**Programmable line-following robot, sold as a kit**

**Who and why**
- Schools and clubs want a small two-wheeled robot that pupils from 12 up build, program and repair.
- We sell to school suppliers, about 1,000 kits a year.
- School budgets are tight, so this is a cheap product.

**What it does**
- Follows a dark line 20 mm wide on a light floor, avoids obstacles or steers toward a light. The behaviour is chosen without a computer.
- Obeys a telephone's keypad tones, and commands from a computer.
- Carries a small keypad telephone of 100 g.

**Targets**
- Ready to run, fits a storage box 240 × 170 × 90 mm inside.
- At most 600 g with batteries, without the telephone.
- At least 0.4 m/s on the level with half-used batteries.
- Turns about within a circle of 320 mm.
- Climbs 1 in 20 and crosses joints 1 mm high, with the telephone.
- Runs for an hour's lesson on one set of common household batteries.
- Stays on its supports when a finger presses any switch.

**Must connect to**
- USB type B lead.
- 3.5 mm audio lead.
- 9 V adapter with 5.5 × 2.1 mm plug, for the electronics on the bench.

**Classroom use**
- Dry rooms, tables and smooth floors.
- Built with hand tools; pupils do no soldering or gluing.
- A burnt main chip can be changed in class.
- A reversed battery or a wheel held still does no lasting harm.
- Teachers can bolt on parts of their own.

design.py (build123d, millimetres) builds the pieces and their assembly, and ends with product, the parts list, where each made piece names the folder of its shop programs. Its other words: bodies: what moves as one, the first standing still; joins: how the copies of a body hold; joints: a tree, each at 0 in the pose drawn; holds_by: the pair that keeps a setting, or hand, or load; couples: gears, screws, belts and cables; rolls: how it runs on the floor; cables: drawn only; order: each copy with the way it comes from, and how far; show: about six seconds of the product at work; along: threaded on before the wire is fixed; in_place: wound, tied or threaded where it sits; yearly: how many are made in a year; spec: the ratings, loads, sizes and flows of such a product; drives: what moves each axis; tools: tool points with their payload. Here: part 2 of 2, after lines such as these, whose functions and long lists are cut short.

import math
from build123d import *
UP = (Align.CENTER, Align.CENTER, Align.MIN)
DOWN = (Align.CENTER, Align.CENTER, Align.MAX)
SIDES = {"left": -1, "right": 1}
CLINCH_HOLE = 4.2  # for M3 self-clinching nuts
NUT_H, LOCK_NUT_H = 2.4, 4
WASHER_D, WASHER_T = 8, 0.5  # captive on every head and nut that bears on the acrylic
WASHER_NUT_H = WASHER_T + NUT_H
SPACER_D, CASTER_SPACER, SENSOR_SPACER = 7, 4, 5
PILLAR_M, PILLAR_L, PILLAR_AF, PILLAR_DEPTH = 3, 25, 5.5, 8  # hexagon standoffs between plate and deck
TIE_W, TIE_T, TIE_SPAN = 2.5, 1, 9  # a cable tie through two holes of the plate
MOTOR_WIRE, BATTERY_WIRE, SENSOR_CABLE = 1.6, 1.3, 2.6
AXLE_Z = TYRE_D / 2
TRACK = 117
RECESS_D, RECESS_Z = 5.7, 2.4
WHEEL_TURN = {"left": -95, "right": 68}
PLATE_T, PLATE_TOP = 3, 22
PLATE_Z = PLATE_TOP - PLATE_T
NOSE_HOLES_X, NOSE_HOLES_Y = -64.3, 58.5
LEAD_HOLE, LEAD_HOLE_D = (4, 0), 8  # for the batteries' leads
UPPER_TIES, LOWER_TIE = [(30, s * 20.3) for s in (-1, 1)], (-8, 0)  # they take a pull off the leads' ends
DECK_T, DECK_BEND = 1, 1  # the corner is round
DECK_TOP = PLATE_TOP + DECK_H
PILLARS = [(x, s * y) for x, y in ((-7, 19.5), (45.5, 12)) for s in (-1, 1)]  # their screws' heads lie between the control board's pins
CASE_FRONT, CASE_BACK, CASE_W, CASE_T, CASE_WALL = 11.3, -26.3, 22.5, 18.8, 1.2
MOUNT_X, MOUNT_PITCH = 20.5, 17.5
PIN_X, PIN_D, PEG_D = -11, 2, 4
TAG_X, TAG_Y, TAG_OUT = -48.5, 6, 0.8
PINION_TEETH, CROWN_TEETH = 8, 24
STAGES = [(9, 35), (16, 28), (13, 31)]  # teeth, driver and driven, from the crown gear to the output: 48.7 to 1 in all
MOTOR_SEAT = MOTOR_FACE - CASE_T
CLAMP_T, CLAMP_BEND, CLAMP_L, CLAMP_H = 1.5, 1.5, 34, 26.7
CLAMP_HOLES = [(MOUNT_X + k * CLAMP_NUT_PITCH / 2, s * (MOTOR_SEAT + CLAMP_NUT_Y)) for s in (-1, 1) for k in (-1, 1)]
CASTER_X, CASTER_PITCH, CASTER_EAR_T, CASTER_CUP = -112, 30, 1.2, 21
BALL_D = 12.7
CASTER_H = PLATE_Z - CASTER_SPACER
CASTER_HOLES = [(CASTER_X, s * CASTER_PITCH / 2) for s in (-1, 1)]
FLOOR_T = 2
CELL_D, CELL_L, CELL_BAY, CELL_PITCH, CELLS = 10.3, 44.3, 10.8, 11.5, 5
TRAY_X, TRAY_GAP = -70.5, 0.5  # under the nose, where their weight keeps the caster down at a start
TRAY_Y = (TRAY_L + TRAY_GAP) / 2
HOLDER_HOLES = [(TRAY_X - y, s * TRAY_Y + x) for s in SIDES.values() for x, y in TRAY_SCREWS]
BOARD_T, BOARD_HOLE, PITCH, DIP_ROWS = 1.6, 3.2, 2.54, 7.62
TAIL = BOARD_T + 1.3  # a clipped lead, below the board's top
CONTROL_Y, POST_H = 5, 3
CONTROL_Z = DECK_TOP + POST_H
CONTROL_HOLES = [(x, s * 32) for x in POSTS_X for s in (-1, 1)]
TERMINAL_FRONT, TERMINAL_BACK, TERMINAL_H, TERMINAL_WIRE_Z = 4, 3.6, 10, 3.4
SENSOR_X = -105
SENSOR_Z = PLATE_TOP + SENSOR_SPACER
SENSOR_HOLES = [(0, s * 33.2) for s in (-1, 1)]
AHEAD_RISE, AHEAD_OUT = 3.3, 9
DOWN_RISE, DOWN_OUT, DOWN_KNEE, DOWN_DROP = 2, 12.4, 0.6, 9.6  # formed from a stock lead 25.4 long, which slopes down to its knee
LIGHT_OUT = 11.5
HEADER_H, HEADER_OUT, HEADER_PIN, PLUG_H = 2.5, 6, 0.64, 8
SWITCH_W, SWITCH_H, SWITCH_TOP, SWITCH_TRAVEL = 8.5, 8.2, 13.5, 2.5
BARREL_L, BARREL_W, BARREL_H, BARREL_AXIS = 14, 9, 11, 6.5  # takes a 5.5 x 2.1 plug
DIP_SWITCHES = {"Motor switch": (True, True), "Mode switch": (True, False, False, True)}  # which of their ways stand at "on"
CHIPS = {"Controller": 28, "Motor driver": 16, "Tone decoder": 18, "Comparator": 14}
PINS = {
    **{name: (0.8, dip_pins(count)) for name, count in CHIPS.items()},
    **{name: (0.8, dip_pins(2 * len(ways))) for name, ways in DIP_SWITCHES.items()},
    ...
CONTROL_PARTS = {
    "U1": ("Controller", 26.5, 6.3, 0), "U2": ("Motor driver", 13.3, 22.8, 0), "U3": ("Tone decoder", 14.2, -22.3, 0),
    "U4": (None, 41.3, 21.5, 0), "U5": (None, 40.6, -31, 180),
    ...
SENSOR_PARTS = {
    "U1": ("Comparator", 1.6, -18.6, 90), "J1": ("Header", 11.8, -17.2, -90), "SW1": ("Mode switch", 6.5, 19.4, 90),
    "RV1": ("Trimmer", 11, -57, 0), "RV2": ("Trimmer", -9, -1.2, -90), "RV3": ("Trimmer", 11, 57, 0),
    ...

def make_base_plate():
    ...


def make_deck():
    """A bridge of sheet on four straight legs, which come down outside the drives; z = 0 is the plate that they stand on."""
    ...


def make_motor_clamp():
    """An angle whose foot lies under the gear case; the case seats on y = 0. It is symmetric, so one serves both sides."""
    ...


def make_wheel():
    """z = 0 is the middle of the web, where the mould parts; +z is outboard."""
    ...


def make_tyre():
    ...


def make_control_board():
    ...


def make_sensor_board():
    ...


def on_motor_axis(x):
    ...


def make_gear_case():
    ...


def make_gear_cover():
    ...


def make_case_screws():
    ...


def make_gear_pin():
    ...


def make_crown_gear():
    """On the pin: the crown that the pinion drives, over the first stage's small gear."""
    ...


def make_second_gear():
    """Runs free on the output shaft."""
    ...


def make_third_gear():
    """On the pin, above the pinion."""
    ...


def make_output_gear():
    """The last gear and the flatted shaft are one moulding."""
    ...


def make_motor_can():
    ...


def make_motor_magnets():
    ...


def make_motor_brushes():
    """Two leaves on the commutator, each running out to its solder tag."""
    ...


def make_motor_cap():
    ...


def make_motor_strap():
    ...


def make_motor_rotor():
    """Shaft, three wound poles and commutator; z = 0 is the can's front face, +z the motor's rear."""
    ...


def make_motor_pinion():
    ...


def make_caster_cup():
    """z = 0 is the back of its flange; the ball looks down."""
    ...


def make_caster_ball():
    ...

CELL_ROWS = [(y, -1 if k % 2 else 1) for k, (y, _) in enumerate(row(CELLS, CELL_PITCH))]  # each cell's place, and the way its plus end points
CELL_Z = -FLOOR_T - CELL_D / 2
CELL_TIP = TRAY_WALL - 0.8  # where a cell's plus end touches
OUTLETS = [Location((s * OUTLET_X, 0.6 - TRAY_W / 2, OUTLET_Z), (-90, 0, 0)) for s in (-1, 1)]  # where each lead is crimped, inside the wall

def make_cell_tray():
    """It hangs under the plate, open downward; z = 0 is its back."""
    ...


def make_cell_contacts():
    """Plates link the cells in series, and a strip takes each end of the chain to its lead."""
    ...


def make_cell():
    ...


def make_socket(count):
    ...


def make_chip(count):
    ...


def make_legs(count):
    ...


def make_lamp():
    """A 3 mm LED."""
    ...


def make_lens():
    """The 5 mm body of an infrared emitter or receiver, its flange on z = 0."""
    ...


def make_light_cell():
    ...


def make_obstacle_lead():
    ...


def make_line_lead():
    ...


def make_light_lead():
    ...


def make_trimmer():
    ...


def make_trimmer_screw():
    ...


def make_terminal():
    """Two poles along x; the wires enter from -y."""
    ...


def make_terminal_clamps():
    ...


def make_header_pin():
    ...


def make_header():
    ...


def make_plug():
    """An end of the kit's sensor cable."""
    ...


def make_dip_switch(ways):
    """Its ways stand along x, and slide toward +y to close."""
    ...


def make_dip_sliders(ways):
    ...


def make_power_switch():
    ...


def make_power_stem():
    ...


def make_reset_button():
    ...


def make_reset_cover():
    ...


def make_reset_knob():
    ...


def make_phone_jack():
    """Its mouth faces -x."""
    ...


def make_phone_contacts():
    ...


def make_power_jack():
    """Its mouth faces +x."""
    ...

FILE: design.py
def make_power_contacts():
    with BuildPart() as contacts:
        with Locations(Location((0.3 - BARREL_L / 2, 0, BARREL_AXIS), (0, 90, 0))):
            Cylinder(1, BARREL_L - 2, align=UP)  # centre pin
            Cylinder(2.4, 0.5, align=DOWN)
        with Locations((-BARREL_L / 2 + 0.05, 0, -TAIL)):
            Box(0.5, 2.2, BARREL_AXIS + TAIL, align=UP)
        with Locations(PINS["Power jack"][1][1]):
            Box(0.4, 2.2, TAIL, align=DOWN)
        with Locations((*PINS["Power jack"][1][2], -TAIL)):
            Box(2.2, 0.4, TAIL + 4, align=UP)  # break contact: a plug lifts the sleeve off it
    return contacts.part


# ---------------------------------------------------------------- fasteners

def make_screw(length, head_d, head_h, crown, drive, d=3):
    with BuildPart() as screw:
        Cylinder(head_d / 2, head_h, align=UP)
        fillet(screw.edges().sort_by(Axis.Z)[-1], crown)
        Cylinder(d / 2, length, align=DOWN)
        chamfer(screw.edges().sort_by(Axis.Z)[0], 0.35)
        with BuildSketch(Plane.XY.offset(head_h)):
            if drive == "slot":
                Rectangle(head_d + 1, 0.27 * d, rotation=50)
            elif drive == "cross":
                Rectangle(3, 0.7)
                Rectangle(0.7, 3)
            else:
                RegularPolygon(1, 6, major_radius=False)
        extrude(amount=-head_h / 2, mode=Mode.SUBTRACT)
    return screw.part


def make_pan_screw(length):
    return make_screw(length, 5.6, 2.4, 1.3, "cross")


def make_slotted_screw(length):
    return make_screw(length, 5.5, 2, 0.3, "slot")


def make_button_screw(length):
    return make_screw(length, 5.7, 1.65, 1.4, "hexagon")


def make_washer_screw(plain):
    """A screw with a captive washer; z = 0 is the washer's bearing face."""
    with BuildPart() as screw:
        with Locations((0, 0, WASHER_T)):
            add(plain)
        Cylinder(WASHER_D / 2, WASHER_T, align=UP)
    return screw.part


def make_wheel_screw():
    return make_screw(9.5, 4, 1.4, 0.6, "slot", 2.2)


def make_holder_screw():
    with BuildPart() as screw:
        Cone(1.5, 3.36, 1.86, align=DOWN)
        Cylinder(1.5, 8, align=DOWN)
        with BuildSketch():
            RegularPolygon(1, 6, major_radius=False)
        extrude(amount=-1.1, mode=Mode.SUBTRACT)
    return screw.part


def make_nut():
    with BuildPart() as nut:
        with BuildSketch():
            RegularPolygon(2.75, 6, major_radius=False)
        extrude(amount=NUT_H)
        Hole(1.5)
    return nut.part


def make_washer_nut():
    with BuildPart() as nut:
        with Locations((0, 0, WASHER_T)):
            add(make_nut())
        Cylinder(WASHER_D / 2, WASHER_T, align=UP)
        Hole(1.5)
    return nut.part


def make_lock_nut():
    with BuildPart() as nut:
        add(make_nut())
        Cylinder(2.6, LOCK_NUT_H, align=UP)  # collar with the nylon ring
        fillet(nut.faces().sort_by(Axis.Z)[-1].edges(), 0.4)
        Hole(1.5)
    return nut.part


def make_clinch_nut():
    with BuildPart() as nut:
        Cylinder(3.15, 1.5, align=UP)
        Cylinder(CLINCH_HOLE / 2, 0.9, align=DOWN)
        Hole(1.5)
    return nut.part


def make_pillar():
    with BuildPart() as pillar:
        Cylinder(0.59 * PILLAR_AF, PILLAR_L, align=UP)
        chamfer(pillar.edges().filter_by(GeomType.CIRCLE), 0.08 * PILLAR_AF)
        with BuildSketch():
            RegularPolygon(PILLAR_AF / 2, 6, major_radius=False, rotation=30)
        extrude(amount=PILLAR_L, mode=Mode.INTERSECT)
        with Locations((0, 0, 0), (0, 0, PILLAR_L - PILLAR_DEPTH)):
            Cylinder(PILLAR_M / 2, PILLAR_DEPTH, align=UP, mode=Mode.SUBTRACT)
    return pillar.part


def make_cable_tie():
    """z = 0 is the face of the plate that the leads lie on; the loop is drawn square."""
    with BuildPart() as tie:
        with BuildSketch(Plane.YZ):
            with Locations((0, (MOTOR_WIRE - PLATE_T) / 2)):
                RectangleRounded(TIE_SPAN + TIE_T, PLATE_T + MOTOR_WIRE + 2 * TIE_T, TIE_T)
                Rectangle(TIE_SPAN - TIE_T, PLATE_T + MOTOR_WIRE, mode=Mode.SUBTRACT)
        extrude(amount=TIE_W / 2, both=True)
        with Locations((0, -TIE_SPAN / 2, -PLATE_T)):
            Box(4.5, 4.5, 3.5, align=DOWN)  # head
    return tie.part


def make_spacer(height):
    with BuildPart() as spacer:
        Cylinder(SPACER_D / 2, height, align=UP)
        chamfer(spacer.edges().filter_by(GeomType.CIRCLE), 0.2)
        Hole(1.6)
    return spacer.part


# ---------------------------------------------------------------- places

def unit_place(side):
    return Location(Plane((0, SIDES[side] * MOTOR_SEAT, AXLE_Z), x_dir=(-1, 0, 0), z_dir=(0, SIDES[side], 0)))


def gear_places(side):
    """Output, third, second and crown gear and the rotor, each turned so that its teeth mesh."""
    (small_1, large_1), (small_2, large_2), (small_3, large_3) = STAGES
    output = WHEEL_TURN[side]
    third = (180 - output) * large_3 / small_3 + 180 / small_3
    second = 180 + 180 / small_2 - third * large_2 / small_2
    crown = (180 - second) * large_1 / small_1 + 180 / small_1
    rotor = crown * CROWN_TEETH / PINION_TEETH + 180 / PINION_TEETH
    unit = unit_place(side)
    return {"output": unit * Rot(Z=output), "third": unit * Pos(PIN_X) * Rot(Z=third), "second": unit * Rot(Z=second),
            "crown": unit * Pos(PIN_X) * Rot(Z=crown), "rotor": unit * on_motor_axis(CASE_BACK) * Rot(Z=rotor)}


FLIP = Rot(X=180)
UNITS = [unit_place(side) for side in SIDES]
GEARS = [gear_places(side) for side in SIDES]
WHEELS = [gears["output"] * Pos(Z=TRACK / 2 - MOTOR_SEAT) for gears in GEARS]
CONTROL_TOP, SENSOR_TOP = Pos(0, CONTROL_Y, CONTROL_Z + BOARD_T), Pos(SENSOR_X, 0, SENSOR_Z + BOARD_T)
TRAYS = [Location((TRAY_X, s * TRAY_Y, PLATE_Z), (0, 0, 90)) for s in SIDES.values()]
BOARDS = {"Control board-1": (CONTROL_TOP, CONTROL_PARTS), "Sensor board-1": (SENSOR_TOP, SENSOR_PARTS)}


def places(name):
    """Where the copies of a board's part stand, those on the control board first."""
    return [top * Location((x, y), angle) for top, parts in BOARDS.values() for piece, x, y, angle in parts.values() if piece == name]


def pins_of(name):
    return [place * Pos(pin) for place in places(name) for pin in PINS[name][1]]


def looking_ahead(name, out):
    return [place * Location((-out, 0, AHEAD_RISE), (0, -90, 0)) for place in places(name)]


def looking_down(name):
    return [place * Pos(-DOWN_OUT, 0, -DOWN_DROP) * FLIP for place in places(name)]


def copies(piece, where):
    return [place * piece for place in where]


if __name__ == "__main__":
    lock_nut, lamp, lens, ahead, down = make_lock_nut(), make_lamp(), make_lens(), make_obstacle_lead(), make_line_lead()
    washer_nut, pillars = make_washer_nut(), [Pos(hole) for hole in PILLARS]
    motor_holes = [unit * Pos(-MOUNT_X, s * MOUNT_PITCH / 2) for unit in UNITS for s in (-1, 1)]
    sensor_holes = [Pos(SENSOR_X + x, y) for x, y in SENSOR_HOLES]
    caster_holes = [Pos(hole) for hole in CASTER_HOLES]
    posts = [CONTROL_TOP * Pos(hole) for hole in CONTROL_HOLES]
    assembly = Compound(children=[
        Pos(Z=PLATE_Z) * make_base_plate(),  # Base plate-1
        Pos(Z=PLATE_TOP) * make_deck(),  # Deck-1
        *copies(make_motor_clamp(), [Location((MOUNT_X, s * MOTOR_SEAT, PLATE_TOP), (0, 0, 90 - 90 * s)) for s in SIDES.values()]),  # Motor clamp
        *copies(make_wheel(), WHEELS),  # Wheel
        *copies(make_tyre(), WHEELS),  # Tyre
        CONTROL_TOP * Pos(Z=-BOARD_T) * make_control_board(),  # Control board-1
        SENSOR_TOP * Pos(Z=-BOARD_T) * make_sensor_board(),  # Sensor board-1
        *copies(make_gear_case(), UNITS),  # Gear case
        *copies(make_gear_cover(), UNITS),  # Gear cover
        *copies(make_case_screws(), UNITS),  # Case screws
        *copies(make_gear_pin(), UNITS),  # Gear pin
        *copies(make_motor_can(), UNITS),  # Motor can
        *copies(make_motor_magnets(), UNITS),  # Motor magnets
        *copies(make_motor_cap(), UNITS),  # Motor cap
        *copies(make_motor_brushes(), UNITS),  # Motor brushes
        *copies(make_motor_strap(), UNITS),  # Motor strap
        *copies(make_motor_rotor(), [gears["rotor"] for gears in GEARS]),  # Motor rotor
        *copies(make_motor_pinion(), [gears["rotor"] for gears in GEARS]),  # Motor pinion
        *copies(make_crown_gear(), [gears["crown"] for gears in GEARS]),  # Crown gear
        *copies(make_second_gear(), [gears["second"] for gears in GEARS]),  # Second gear
        *copies(make_third_gear(), [gears["third"] for gears in GEARS]),  # Third gear
        *copies(make_output_gear(), [gears["output"] for gears in GEARS]),  # Output gear
        Pos(CASTER_X, 0, CASTER_H) * make_caster_cup(),  # Caster cup-1
        Pos(CASTER_X, 0, BALL_D / 2) * make_caster_ball(),  # Caster ball-1
        *copies(make_cell_tray(), TRAYS),  # Cell tray
        *copies(make_cell_contacts(), TRAYS),  # Cell contacts
        *copies(make_cell(), [tray * Location((way * (CELL_TIP - CELL_L), y, CELL_Z), (0, 90 * way, 0)) for tray in TRAYS for y, way in CELL_ROWS]),  # Cell
        *copies(make_socket(CHIPS["Controller"]), places("Controller")),  # Controller socket
        *copies(make_chip(CHIPS["Controller"]), places("Controller")),  # Controller
        *copies(make_legs(CHIPS["Controller"]), places("Controller")),  # Controller legs
        *copies(make_socket(CHIPS["Motor driver"]), places("Motor driver")),  # Motor driver socket
        *copies(make_chip(CHIPS["Motor driver"]), places("Motor driver")),  # Motor driver
        *copies(make_legs(CHIPS["Motor driver"]), places("Motor driver")),  # Motor driver legs
        *copies(make_socket(CHIPS["Tone decoder"]), places("Tone decoder")),  # Tone decoder socket
        *copies(make_chip(CHIPS["Tone decoder"]), places("Tone decoder")),  # Tone decoder
        *copies(make_legs(CHIPS["Tone decoder"]), places("Tone decoder")),  # Tone decoder legs
        *copies(make_socket(CHIPS["Comparator"]), places("Comparator")),  # Comparator socket
        *copies(make_chip(CHIPS["Comparator"]), places("Comparator")),  # Comparator
        *copies(make_legs(CHIPS["Comparator"]), places("Comparator")),  # Comparator legs
        *copies(make_terminal(), places("Terminal")),  # Terminal
        *copies(make_terminal_clamps(), places("Terminal")),  # Terminal clamps
        *copies(make_header(), places("Header")),  # Header
        *copies(make_header_pin(), pins_of("Header")),  # Header pin
        *copies(make_plug(), places("Header")),  # Plug
        *copies(make_dip_switch(DIP_SWITCHES["Motor switch"]), places("Motor switch")),  # Motor switch
        *copies(make_dip_sliders(DIP_SWITCHES["Motor switch"]), places("Motor switch")),  # Motor switch sliders
        *copies(make_dip_switch(DIP_SWITCHES["Mode switch"]), places("Mode switch")),  # Mode switch
        *copies(make_dip_sliders(DIP_SWITCHES["Mode switch"]), places("Mode switch")),  # Mode switch sliders
        *copies(make_power_switch(), places("Power switch")),  # Power switch
        *copies(make_power_stem(), places("Power switch")),  # Power switch stem
        *copies(make_reset_button(), places("Reset button")),  # Reset button
        *copies(make_reset_cover(), places("Reset button")),  # Reset button cover
        *copies(make_reset_knob(), places("Reset button")),  # Reset button knob
        *copies(make_phone_jack(), places("Phone jack")),  # Phone jack
        *copies(make_phone_contacts(), places("Phone jack")),  # Phone jack contacts
        *copies(make_power_jack(), places("Power jack")),  # Power jack
        *copies(make_power_contacts(), places("Power jack")),  # Power jack contacts
        *copies(lamp, places("Green lamp")),  # Green lamp
        *copies(lamp, places("Red lamp")),  # Red lamp
        *copies(make_trimmer(), places("Trimmer")),  # Trimmer
        *copies(make_trimmer_screw(), places("Trimmer")),  # Trimmer screw
        *copies(lens, looking_ahead("Obstacle emitter", AHEAD_OUT)),  # Obstacle emitter
        *copies(ahead, pins_of("Obstacle emitter")),  # Obstacle emitter lead
        *copies(lens, looking_ahead("Obstacle receiver", AHEAD_OUT)),  # Obstacle receiver
        *copies(ahead, pins_of("Obstacle receiver")),  # Obstacle receiver lead
        *copies(lens, looking_down("Line emitter")),  # Line emitter
        *copies(down, pins_of("Line emitter")),  # Line emitter lead
        *copies(lens, looking_down("Line receiver")),  # Line receiver
        *copies(down, pins_of("Line receiver")),  # Line receiver lead
        *copies(make_light_cell(), looking_ahead("Light cell", LIGHT_OUT)),  # Light cell
        *copies(make_light_lead(), pins_of("Light cell")),  # Light cell lead
        *copies(make_clinch_nut(), [post * Pos(Z=-BOARD_T - POST_H - DECK_T) * FLIP for post in posts] + [Pos(*hole, PLATE_TOP + CLAMP_T) for hole in CLAMP_HOLES]),  # Clinch nut
        *copies(make_washer_screw(make_pan_screw(6)), [Pos(*hole, PLATE_Z) * FLIP for hole in CLAMP_HOLES]),  # Base screw
        *copies(make_washer_screw(make_pan_screw(12)), [hole * Pos(Z=PLATE_Z) * FLIP for hole in pillars]),  # Pillar screw
        *copies(washer_nut, [hole * Pos(Z=PLATE_TOP) for hole in pillars]),  # Pillar nut
        *copies(make_pillar(), [hole * Pos(Z=PLATE_TOP + WASHER_NUT_H) for hole in pillars]),  # Pillar
        *copies(make_button_screw(6), [hole * Pos(Z=DECK_TOP) for hole in pillars]),  # Deck screw
        *copies(make_spacer(POST_H), [post * Pos(Z=-BOARD_T - POST_H) for post in posts]),  # Post
        *copies(make_slotted_screw(8), posts[:2]),  # Front board screw
        *copies(make_pan_screw(8), posts[2:]),  # Rear board screw
        *copies(make_pan_screw(25), [hole * Pos(Z=CASE_T) for hole in motor_holes]),  # Motor screw
        *copies(lock_nut, [hole * Pos(Z=-CLAMP_T) * FLIP for hole in motor_holes]),  # Motor nut
        *copies(make_wheel_screw(), [wheel * Pos(Z=RECESS_Z) for wheel in WHEELS]),  # Wheel screw
        *copies(make_spacer(CASTER_SPACER), [hole * Pos(Z=CASTER_H) for hole in caster_holes]),  # Caster spacer
        *copies(make_spacer(SENSOR_SPACER), [hole * Pos(Z=PLATE_TOP) for hole in sensor_holes]),  # Sensor spacer
        *copies(make_washer_screw(make_button_screw(14)), [hole * Pos(Z=PLATE_TOP) for hole in caster_holes]),  # Caster screw
        *copies(lock_nut, [hole * Pos(Z=CASTER_H - CASTER_EAR_T) * FLIP for hole in caster_holes]),  # Caster nut
        *copies(make_slotted_screw(16), [hole * Pos(Z=SENSOR_Z + BOARD_T) for hole in sensor_holes]),  # Sensor screw
        *copies(washer_nut, [hole * Pos(Z=PLATE_Z) * FLIP for hole in sensor_holes]),  # Sensor nut
        *copies(make_holder_screw(), [Pos(*hole, PLATE_Z - FLOOR_T) * FLIP for hole in HOLDER_HOLES]),  # Holder screw
        *copies(washer_nut, [Pos(*hole, PLATE_TOP) for hole in HOLDER_HOLES]),  # Holder nut
        *copies(make_cable_tie(), [Pos(*tie, PLATE_TOP) for tie in UPPER_TIES] + [Pos(*LOWER_TIE, PLATE_Z) * FLIP]),  # Cable tie
    ])


# ---------------------------------------------------------------- wiring

MOTOR_LANE, BATTERY_LANE = 1.8, 1.4  # from lead to lead, side by side under a tie
TWIST_R, TWIST_STEP = 0.85, 60  # the left motor's pair: its radius, and degrees of twist from point to point
PLUG_BEND = 11


def pole(reference, number, out):
    """A point before a screw terminal's pole, at the wire's height."""
    _, x, y, angle = CONTROL_PARTS[reference]
    return (CONTROL_TOP * Location((x, y), angle) * Pos(PINS["Terminal"][1][number - 1][0], -out, TERMINAL_WIRE_Z)).position


def cable(d, finish, points):
    points = [Vector(p) for p in points]
    ways = [((b - p).normalized() if b != p else Vector()) + ((p - a).normalized() if a != p else Vector()) for a, p, b in zip(points[:1] + points, points, points[1:] + points[-1:])]
    return {"d": d, "finish": finish, "through": [["chassis", [round(v, 2) for v in p], [round(v, 3) for v in way.normalized()]] for p, way in zip(points, ways)]}


def twisted(way, steps, start):
    """One wire of a pair that is twisted along the way."""
    line, points = Spline(*way), []
    for k in range(steps + 1):
        ahead, turn = line % (k / steps), math.radians(start + k * TWIST_STEP)
        across = ahead.cross(Vector(0, 0, 1)).normalized()
        points.append(line @ (k / steps) + (across * math.cos(turn) + across.cross(ahead) * math.sin(turn)) * TWIST_R)
    return points


def to_motor(side, high):
    """Down inboard of the clamp, along the plate under the tie, and up to the upper or lower tag."""
    s, (x, y), z = SIDES[side], UPPER_TIES[1], AXLE_Z + high * TAG_Y
    y, low = s * (y - high * MOTOR_LANE / 2), PLATE_TOP + MOTOR_WIRE / 2 + 0.05
    rise = [(40, y, 25), (44.5, s * 20, 32), (47.3, s * 21.5, 39.3)] if high > 0 else [(40, s * 21.3, 24.2), (45.3, s * 22, 27.8)]
    return [(7, y - s * 1.5, 35), (14, y, 28.5), (20, y, 24.8), (x - 4, y, low + 0.3), (x, y, low), (x + 4, y, low + 0.3), *rise, (-TAG_X - 0.6, s * 25.3, z - 0.6), (-TAG_X, s * (MOTOR_SEAT - TAG_OUT), z)]


def battery_lead(reference, number, side):
    """Round the board's edge and back under the deck, down through the plate, forward through the lower tie and into its corner of a tray."""
    corner = (TRAYS[SIDES[side] > 0] * OUTLETS[number == 1]).position
    y = SIDES[side] * BATTERY_LANE + (1.5 - number) * BATTERY_LANE
    x, hole, low = LOWER_TIE[0], LEAD_HOLE[0], PLATE_Z - BATTERY_WIRE / 2 - 0.05
    turn = [pole(reference, number, out) - Vector(0, 0, down) for out, down in ((0.5, 0), (5, 0), (10.5, 6), (5, 12.2))]
    under = Vector((turn[-1].X - 6) / 2, 0.85 * turn[-1].Y, 46)
    fan = [(-23, 3 * y, 17), (-29.5, 0.35 * corner.Y, 16.5), (-32.5, 0.88 * corner.Y, corner.Z)] if abs(corner.Y) > TRAY_Y else [(-25, 1.5 * y, 17)]
    return [*turn, under, (-2, 0.35 * turn[-1].Y + 3, 42), (hole + 1.5, y, 32), (hole + 1.5, y, 24), (hole - 4, y, low - 0.5), (x + 2, y, low), (x - 5, y, low), *fan, corner + Vector(2.5, 0, 0), corner]


def out_of_plug(number, way, sweep):
    """Up from a sensor plug and over toward the other, which lies this way along x."""
    top = (places("Header")[number] * Pos(Z=HEADER_H + PLUG_H)).position
    return [top + Vector(way * PLUG_BEND * (1 - math.cos(turn)), 0, PLUG_BEND * math.sin(turn)) for turn in map(math.radians, range(0, sweep + 1, 15))]


LOOP = [(-43, 20, 57), (-51, 15.5, 56), (-56.5, 6, 53.5), (-54.5, -8, 49.5), (-47, -17.5, 45.5), (-38, -21, 42.5), (-29, -18, 41.5), (-22, -16, 41), (-12, -13.8, 39.8)]

# Rails
#   VM, 7.5 V, 0.36 A running: five AAA cells in the right tray, terminal BT1, resettable fuse F2 (0.75 A), then Q1 and Q2, which block a reversed battery
#     and are turned on by one pole of the latching switch, then F4; the L293D's motor supply. Cells and switches (1.6 ohm) leave it 6.9 V on new cells
#     and 5.7 V at 1.25 V a cell, over the L293D's 5 V logic; the bridge takes 1.8 V, so the motors get 5.1 to 3.9 V.
#     The motors draw 0.55 A at their rated torque and 1.1 A stalled. F4 (0.75 A) lies under the L293D, whose heat opens it when both stall.
#     The L293D's ground pins lie solid on the pour, about 50 K/W: 65 C running, and 120 C at most with one motor stalled.
#   VIN, 7.5 V, 0.15 A (0.25 A with all sensors on): five AAA cells in the left tray, terminal J1, resettable fuse F1 (0.35 A), the switch's other pole,
#     Schottky diode D11, low-dropout regulator U5. The two batteries are alike, so either may go to either terminal.
#     A 9 V adapter in the barrel jack takes this battery's place, through a fuse of its own, F3 (0.35 A): its plug opens the battery's return.
#     U5's tab lies on both pours, about 65 K/W: with all sensors on it burns 0.4 W on cells (50 C) and 0.85 W on the adapter (80 C).
#   +5V: from U5 or, while the switch is off, from USB through fuse F5 (0.5 A) and Q3; controller, tone decoder, USB bridge, the L293D's logic and the sensor board.
#     The TVS array U6 under the USB socket clamps VBUS and both data lines to the socket's shield.
# Loads
#   Left motor: L293D outputs 1 and 2, terminal J3, red and white pair, 0.55 A at stall. Right motor: outputs 3 and 4, J4, green and white pair.
#   Sensors: three comparator outputs to PC5, PC4 and PC3, with +5V and ground, over the five-core cable between J5 and the sensor board's J1.
#     Each output has 1 k in series, so a plug that is turned round or set one pin off passes 5 mA at most and harms nothing.
#   There is no brake, encoder or stop button: the latching switch cuts both batteries, and with them the drives.
CABLES = [
    cable(MOTOR_WIRE, "red pvc", [pole("J3", 1, 0.5), pole("J3", 1, 6), (-35, 23.5, 58), *twisted(LOOP, 25, 0), (-3, -13, 39), *to_motor("left", 1)]),
    cable(MOTOR_WIRE, "white pvc", [pole("J3", 2, 0.5), pole("J3", 2, 6), (-35, 17.5, 58), *twisted(LOOP, 25, 180), (-3, -14.6, 37.5), *to_motor("left", -1)]),
    cable(MOTOR_WIRE, "green pvc", [pole("J4", 2, 0.5), pole("J4", 2, 6), (-31, 27.5, 56.5), (-38, 21, 53), (-40, 10, 50.5), (-37, 1, 48), (-30, -4.5, 47), (-22, -4, 47), (-13, 2, 46), (-2, 11.5, 42.5), *to_motor("right", 1)]),
    cable(MOTOR_WIRE, "white pvc", [pole("J4", 1, 0.5), pole("J4", 1, 6), (-28, 32, 56), (-35, 25, 51), (-37.5, 14, 47.5), (-35, 5, 45.5), (-28, -1, 44.8), (-21, -0.5, 44.8), (-13, 5, 44), (-2.5, 13.5, 41), *to_motor("right", -1)]),
    # The battery leads and the sensor cable are fitted, ready to run
    *[cable(BATTERY_WIRE, finish, battery_lead(reference, number, side)) for reference, side in (("J1", "left"), ("BT1", "right")) for number, finish in ((1, "red pvc"), (2, "black pvc"))],
    # The five cores fan out inside each plug
    cable(SENSOR_CABLE, "white pvc", [*out_of_plug(0, -1, 90), (-36, 3, 75.5), (-52, -3, 69), (-70, -11.5, 58.5), *out_of_plug(1, 1, 45)[::-1]])]


# ---------------------------------------------------------------- product

GEARMOTOR = "BO gear motor, straight, 48:1 gearbox, 3-6 V, 150 rpm at 4.5 V, shaft on one side"
UNIT_PARTS = {  # material, finish, grams
    "Gear case": ("ABS", "black plastic", 3.6), "Gear cover": ("ABS", "black plastic", 3.5), "Case screws": ("steel", "zinc steel", 0.6), "Gear pin": ("steel", "steel", 0.4),
    "Motor can": ("steel", "zinc steel", 6), "Motor magnets": ("ferrite", "dark grey plastic", 4), "Motor cap": ("PA6", "white plastic", 0.7), "Motor brushes": ("phosphor bronze", "brass", 0.2),
    "Motor strap": ("PC", "clear", 0.4), "Motor rotor": ("steel and copper", "copper", 7), "Motor pinion": ("acetal (POM)", "white plastic", 0.05), "Crown gear": ("acetal (POM)", "white plastic", 0.3),
    "Second gear": ("acetal (POM)", "white plastic", 1.2), "Third gear": ("acetal (POM)", "white plastic", 0.5), "Output gear": ("acetal (POM)", "white plastic", 1.3)}
EMITTER, RECEIVER = "infrared LED 5 mm, 940 nm, 50 mA", "infrared photodiode 5 mm, 940 nm"
CHIP_NAMES = {"Controller": "ATmega8L-8PU microcontroller, DIP-28", "Motor driver": "L293DNE dual H-bridge, 0.6 A a channel, DIP-16",
              "Tone decoder": "CM8870PI DTMF decoder, DIP-18", "Comparator": "LM324N quad amplifier, DIP-14"}
BLACK = "black plastic"
# Bought parts on the boards: the name that each is sold by, and its pieces (material, finish, grams); the first is the one that is soldered
BOARD_UNITS = {
    **{f"{name} socket": (f"DIP socket, {count} pins", {f"{name} socket": ("PBT", BLACK, round(0.06 * count, 1))}) for name, count in CHIPS.items()},
    "Terminal": ("terminal block, 2 poles, pcb 5.00 mm, 300 V, 10 A", {"Terminal clamps": ("brass", "nickel", 1.2), "Terminal": ("PA66", "#8fb86a plastic", 0.5)}),
    "Header": ("five-way pin header, upright, 2.54 mm pitch", {"Header pin": ("brass", "tin", 0.04), "Header": ("PBT", BLACK, 0.1)}),
    **{name: (f"DIP slide switch, {len(ways)} ways, 2.54 mm pitch, 100 mA a way", {name: ("PBT", "#dc2430 plastic", round(0.2 * len(ways), 1)), f"{name} sliders": ("PBT", "white plastic", 0.02)})
       for name, ways in DIP_SWITCHES.items()},
    "Power switch": ("PCB latching push switch 8.5 x 8.5, two poles, 0.3 A", {"Power switch": ("PA66", "#96958a plastic", 1), "Power switch stem": ("acetal (POM)", "white plastic", 0.1)}),
    "Reset button": ("tactile push switch, 6 mm square, blue button 8 high", {"Reset button": ("PA6", BLACK, 0.2), "Reset button cover": ("steel", "nickel", 0.05), "Reset button knob": ("acetal (POM)", "#1478e0 plastic", 0.05)}),
    "Phone jack": ("audio jack socket for boards 3.5 mm, stereo", {"Phone jack contacts": ("brass", "nickel", 0.2), "Phone jack": ("PBT", BLACK, 0.9)}),
    "Power jack": ("DC power socket for boards, with break contact, 5.5 x 2.1 plug, 2.5 A", {"Power jack contacts": ("brass", "nickel", 0.4), "Power jack": ("PBT", BLACK, 1.2)}),
    "Green lamp": ("green LED 3 mm, 20 mA", {"Green lamp": ("epoxy", "#2f9e44 plastic", 0.1)}),
    "Red lamp": ("red LED 3 mm, 20 mA", {"Red lamp": ("epoxy", "#d0101c plastic", 0.1)}),
    "Trimmer": ("multi-turn trimmer 3296W, 10 k", {"Trimmer": ("PBT", "#1f5fc8 plastic", 0.8), "Trimmer screw": ("brass", "brass", 0.1)}),
    **{name: (sold, {f"{name} lead": ("steel", "tin", 0.03), name: ("epoxy", finish, 0.2)}) for name, sold, finish in (
        ("Obstacle emitter", EMITTER, "clear"), ("Obstacle receiver", RECEIVER, BLACK), ("Line emitter", EMITTER, "clear"), ("Line receiver", RECEIVER, BLACK),
        ("Light cell", "light-dependent resistor GL5528, 5 mm", "#e8cdb0 plastic"))}}


def named(piece, *numbers):
    return [f"{piece}-{n}" for n in numbers]


def bought(name, material, finish, grams, **more):
    return {"bought": name, "material": material, "finish": finish, "grams": grams, **more}


def male(d, pitch, length, start=0):
    return [{"male": True, "d": d, "pitch": pitch, "from": [0, 0, -start], "to": [0, 0, -length]}]


def female(*spans):
    return [{"male": False, "d": 3, "pitch": 0.5, "from": [0, 0, start], "to": [0, 0, end]} for start, end in spans]


def put(names, way, travel=20):
    return {"put": names, "from": list(way), "travel": travel}


def units_on(board):
    """Each bought unit on that board: the copies that are soldered, and the others."""
    counts, units = {}, []
    for owner, (_, parts) in BOARDS.items():
        for name in (f"{piece} socket" if piece in CHIPS else piece for piece, *_ in parts.values() if piece):
            counts[name] = counts.get(name, 0) + 1
            if owner == board:
                soldered, *others = BOARD_UNITS[name][1]
                n, each = counts[name], len(PINS[name][1]) if soldered.endswith((" pin", " lead")) else 1
                units.append((named(soldered, *range((n - 1) * each + 1, n * each + 1)), [f"{piece}-{n}" for piece in others]))
    return units


ABOVE, BELOW = (0, 0, 1), (0, 0, -1)


def board_group(group, board, chips):
    return {"group": group, "steps": [{"put": [board]}, *[put(soldered + others, ABOVE) for soldered, others in units_on(board)], *[put([f"{chip}-1", f"{chip} legs-1"], ABOVE) for chip in chips]]}


def drive_steps(n, side):
    s = SIDES[side]
    return [{"group": f"{side} drive", "steps": [
        {"put": [f"Motor clamp-{n}"]}, put(named("Clinch nut", 2 * n + 3, 2 * n + 4), ABOVE), put([f"{piece}-{n}" for piece in UNIT_PARTS], (0, s, 0), 30),
        put(named("Motor screw", 2 * n - 1, 2 * n), (0, s, 0), 30), put(named("Motor nut", 2 * n - 1, 2 * n), (0, -s, 0), 10)]},
        put([f"@{side} drive"], ABOVE, 40), put(named("Base screw", 2 * n - 1, 2 * n), BELOW)]


def wheel_steps(n, side):
    way = (0, SIDES[side], 0)
    return [{"group": f"{side} wheel", "steps": [{"put": [f"Wheel-{n}"]}, put([f"Tyre-{n}"], way)]}, put([f"@{side} wheel"], way, 30), put([f"Wheel screw-{n}"], way)]


def hinge(name, at, axis=(0, -1, 0)):
    return {"name": name, "type": "hinge", "on": "chassis", "moves": name, "at": list(at), "axis": list(axis)}


def gear_train(n, side):
    """Each shaft of a gearmotor follows its wheel through the stages between them."""
    couples = []
    for shaft, (small, large), pair in zip(("third gear", "second gear", "crown gear"), STAGES[::-1], (("Third gear", "Output gear"), ("Second gear", "Third gear"), ("Crown gear", "Second gear"))):
        couples.append({"follows": f"{side} {shaft}", "drive": couples[-1]["follows"] if couples else f"{side} wheel", "ratio": -large / small, "between": [f"{piece}-{n}" for piece in pair], "unit": True})
    return couples + [{"follows": f"{side} rotor", "drive": f"{side} crown gear", "ratio": SIDES[side] * CROWN_TEETH / PINION_TEETH, "between": [f"Motor pinion-{n}", f"Crown gear-{n}"], "unit": True}]


NUMBERED = list(enumerate(SIDES, 1))
FOUR, ALL_CELLS = range(1, 5), named("Cell", *range(1, 2 * CELLS + 1))
HOLDER = "battery holder 5 x AAA, 51 x 59 x 12, plus contacts set back between ribs, insulated leads, 7.5 V"
SWITCH_AT = list((places("Power switch")[0] * Pos(Z=SWITCH_TOP)).position)

product = {
    "name": "Line follower",
    "yearly": 1000,
    "pieces": {
        "Base plate": {"folder": "base_plate", "material": "acrylic", "finish": "white plastic"},
        "Deck": {"folder": "deck", "material": "aluminium 5052-H32", "finish": "black paint"},
        "Motor clamp": {"folder": "motor_clamp", "material": "mild steel S235", "finish": "zinc steel"},
        "Wheel": {"folder": "wheel", "material": "ABS", "finish": "#d8141c plastic"},
        "Tyre": {"folder": "tyre", "material": "rubber NR", "finish": "black rubber"},
        "Control board": {"folder": "control_board", "material": "FR4", "finish": "#9c1822 plastic"},
        "Sensor board": {"folder": "sensor_board", "material": "FR4", "finish": "#9c1822 plastic"},
        **{piece: bought(GEARMOTOR, *data) for piece, data in UNIT_PARTS.items()},
        "Caster cup": bought("ball castor 12.7, steel cup with two ears, 15 high", "steel", "zinc steel", 14),
        "Caster ball": bought("ball castor 12.7, steel cup with two ears, 15 high", "bearing steel", "chrome", 8.4),
        "Cell tray": bought(HOLDER, "PP", BLACK, 11),
        "Cell contacts": bought(HOLDER, "spring steel, nickel plated", "nickel", 1.9, flexible=True),
        "Cell": {"bought": "CELL AAA", "grams": 11.5},  # alkaline
        **{piece: bought(sold, *data) for sold, pieces in BOARD_UNITS.values() for piece, data in pieces.items()},
        **{chip: bought(sold, "epoxy", "#242426 plastic", round(0.06 * CHIPS[chip], 1)) for chip, sold in CHIP_NAMES.items()},
        **{f"{chip} legs": bought(sold, "copper", "tin", round(0.012 * CHIPS[chip], 1)) for chip, sold in CHIP_NAMES.items()},
        "Plug": bought("crimp plug 1x5, 2.54 mm pitch, on the five-core sensor cable", "PA66", BLACK, 0.5),
        "Clinch nut": {"bought": "CLINCH M3"},
        "Pillar": bought("nylon hexagon spacer M3 x 25, tapped at both ends, 5.5 across flats", "PA66", BLACK, 0.6, threads=female((0, PILLAR_DEPTH), (PILLAR_L - PILLAR_DEPTH, PILLAR_L))),
        **{piece: bought(f"round spacer M3 x {height}, bore 3.2, outside {SPACER_D}, nylon", "PA6", "white plastic", 0.1)
           for piece, height in (("Post", POST_H), ("Caster spacer", CASTER_SPACER), ("Sensor spacer", SENSOR_SPACER))},
        "Cable tie": bought("nylon cable tie, 2.5 wide, trimmed", "PA66", BLACK, 0.1, flexible=True),
        # Screws through the acrylic are tightened to 0.15 N m: 250 N, which is 6 MPa under a washer and 9 MPa under a spacer.
        # A liquid locker would craze it, so they have a nylon patch or a lock nut
        **{f"{use} screw": bought(f"pan head screw M3 x {length} with captive washer 8 x 0.5 and nylon locking patch", "steel", "zinc steel", grams, threads=male(3, 0.5, length - WASHER_T))
           for use, length, grams in (("Base", 6, 0.9), ("Pillar", 12, 1.1))},
        "Caster screw": bought("button head screw M3 x 14 with captive washer 8 x 0.5", "steel", "zinc steel", 1.1, threads=male(3, 0.5, 14 - WASHER_T)),
        "Deck screw": {"bought": "ISO7380 M3x6"},
        "Rear board screw": {"bought": "ISO7045 M3x8"},
        "Motor screw": {"bought": "ISO7045 M3x25"},
        "Holder screw": bought("countersunk screw ISO 10642, M3 x 8, with nylon locking patch", "steel", "zinc steel", 0.6, threads=male(3, 0.5, 8, 1.86)),
        "Front board screw": bought("slotted cheese head screw ISO 1207, M3 x 8", "steel", "zinc steel", 0.7, threads=male(3, 0.5, 8)),
        "Sensor screw": bought("slotted cheese head screw ISO 1207, M3 x 16, with nylon locking patch", "steel", "zinc steel", 1.1, threads=male(3, 0.5, 16)),
        "Wheel screw": bought("slotted pan head tapping screw ISO 1481, 2.2 x 9.5", "steel", "zinc steel", 0.3, threads=male(2.2, -0.8, 9.5)),
        **{f"{use} nut": bought("hexagon nut M3 with captive washer 8 x 0.5", "steel", "zinc steel", 0.5, threads=female((0, WASHER_NUT_H))) for use in ("Holder", "Pillar", "Sensor")},
        **{f"{use} nut": {"bought": "ISO10511 M3"} for use in ("Motor", "Caster")}},
    # The reset button, the DIP switches and the trimmers move inside themselves and have no joints here
    "bodies": {
        "chassis": ["Base plate-1"],
        **{f"{side} {body}": [f"{piece}-{n}" for piece in pieces] for n, side in NUMBERED for body, pieces in (
            ("wheel", ("Wheel", "Tyre", "Wheel screw", "Output gear")), ("third gear", ("Third gear",)), ("second gear", ("Second gear",)),
            ("crown gear", ("Crown gear",)), ("rotor", ("Motor rotor", "Motor pinion")))},
        "caster": ["Caster ball-1"],
        "power switch": ["Power switch stem-1"]},
    "joins": [
        *[[f"Tyre-{n}", f"Wheel-{n}", "press"] for n, _ in NUMBERED],
        *[[f"Wheel-{n}", f"Output gear-{n}", "press"] for n, _ in NUMBERED],
        # Nuts are clinched: pressed in until the sheet flows into their grooves
        *[[copy, "Deck-1", "press"] for copy in named("Clinch nut", *FOUR)],
        *[[copy, f"Motor clamp-{n}", "press"] for n, _ in NUMBERED for copy in named("Clinch nut", 2 * n + 3, 2 * n + 4)],
        *[[copy, board, "solder"] for board in BOARDS for soldered, _ in units_on(board) for copy in soldered],
        # Chips and plugs sit in sprung contacts and pull out by hand
        *[[f"{chip} legs-1", f"{chip} socket-1", "press"] for chip in CHIPS],
        *[[f"Plug-{k // 5 + 1}", f"Header pin-{k + 1}", "press"] for k in range(10)],
        *[[copy, "Base plate-1", "tie"] for copy in named("Cable tie", 1, 2, 3)],
        *[[copy, f"Cell tray-{k // CELLS + 1}", "snap"] for k, copy in enumerate(ALL_CELLS)]],
    "joints": [
        *[joint for (_, side), gears in zip(NUMBERED, GEARS) for joint in (
            hinge(f"{side} wheel", (0, SIDES[side] * TRACK / 2, AXLE_Z)), hinge(f"{side} third gear", gears["third"].position), hinge(f"{side} second gear", gears["second"].position),
            hinge(f"{side} crown gear", gears["crown"].position), hinge(f"{side} rotor", gears["rotor"].position, (-1, 0, 0)))],
        hinge("caster", (CASTER_X, 0, BALL_D / 2)),  # the ball rolls freely every way
        {"name": "power switch", "type": "slide", "on": "chassis", "moves": "power switch", "at": SWITCH_AT, "axis": [0, 0, -1], "range": [0, SWITCH_TRAVEL],
         "holds_by": ["Power switch stem-1", "Power switch-1"]}],
    "couples": [couple for n, side in NUMBERED for couple in gear_train(n, side)],
    # The gearmotor stalls at 0.08 N m on 6 V; after the drops in driver and cells it gives 0.04, and 170 rpm on new cells, 130 on half-used ones
    "drives": [{"joint": f"{side} wheel", "by": [f"Motor can-{n}", f"Motor rotor-{n}"], "rated": 0.015, "peak": 0.04, "speed": 900, "brake": False} for n, side in NUMBERED],

    "tools": [{"on": "Base plate-1", "at": [NOSE_HOLES_X, 0, PLATE_TOP], "payload_kg": 0.1}],  # a telephone, for steering by its tones
    "rolls": {"along": [-1, 0, 0], "wheels": [["left wheel", "Tyre-1"], ["right wheel", "Tyre-2"], ["caster", "Caster ball-1"]]},
    "cables": CABLES,
    "order": [
        {"put": ["Base plate-1"]},
        put(named("Caster spacer", 1, 2), BELOW), put(["Caster cup-1", "Caster ball-1"], BELOW), put(named("Caster screw", 1, 2), ABOVE), put(named("Caster nut", 1, 2), BELOW),
        *[put([f"Cell tray-{n}", f"Cell contacts-{n}"], BELOW) for n, _ in NUMBERED], put(named("Holder screw", *FOUR), BELOW), put(named("Holder nut", *FOUR), ABOVE),
        # Drives, ties and wheels go on the open plate, and the deck comes straight down over them
        *[step for n, side in NUMBERED for step in drive_steps(n, side)],
        {"put": named("Cable tie", 1, 2, 3), "in_place": "tied"},
        *[step for n, side in NUMBERED for step in wheel_steps(n, side)],
        put(named("Pillar screw", *FOUR), BELOW), put(named("Pillar nut", *FOUR), ABOVE, 40), put(named("Pillar", *FOUR), ABOVE, 40),
        {"group": "deck", "steps": [{"put": ["Deck-1"]}, put(named("Clinch nut", *FOUR), BELOW, 30)]},
        put(["@deck"], ABOVE, 60), put(named("Deck screw", *FOUR), ABOVE), put(named("Post", *FOUR), ABOVE),
        board_group("control", "Control board-1", ("Controller", "Motor driver", "Tone decoder")),
        put(["@control"], ABOVE, 30), put(named("Front board screw", 1, 2) + named("Rear board screw", 1, 2), ABOVE),
        board_group("sensors", "Sensor board-1", ("Comparator",)),
        put(named("Sensor spacer", 1, 2), ABOVE), put(["@sensors"], ABOVE, 30), put(named("Sensor screw", 1, 2), ABOVE), put(named("Sensor nut", 1, 2), BELOW),
        put(named("Plug", 1, 2), ABOVE), put(ALL_CELLS, BELOW)],
    "show": [
        {"move": {"power switch": 1.5}, "seconds": 0.5}, {"light": True, "seconds": 0.5},
        {"move": {"roll": 260}, "seconds": 2.5, "steady": True},
        {"move": {"roll": 0}, "seconds": 2.5, "steady": True}],
    "spec": {"grams": 440, "volts": 7.5, "size": [210, 147, None]}}
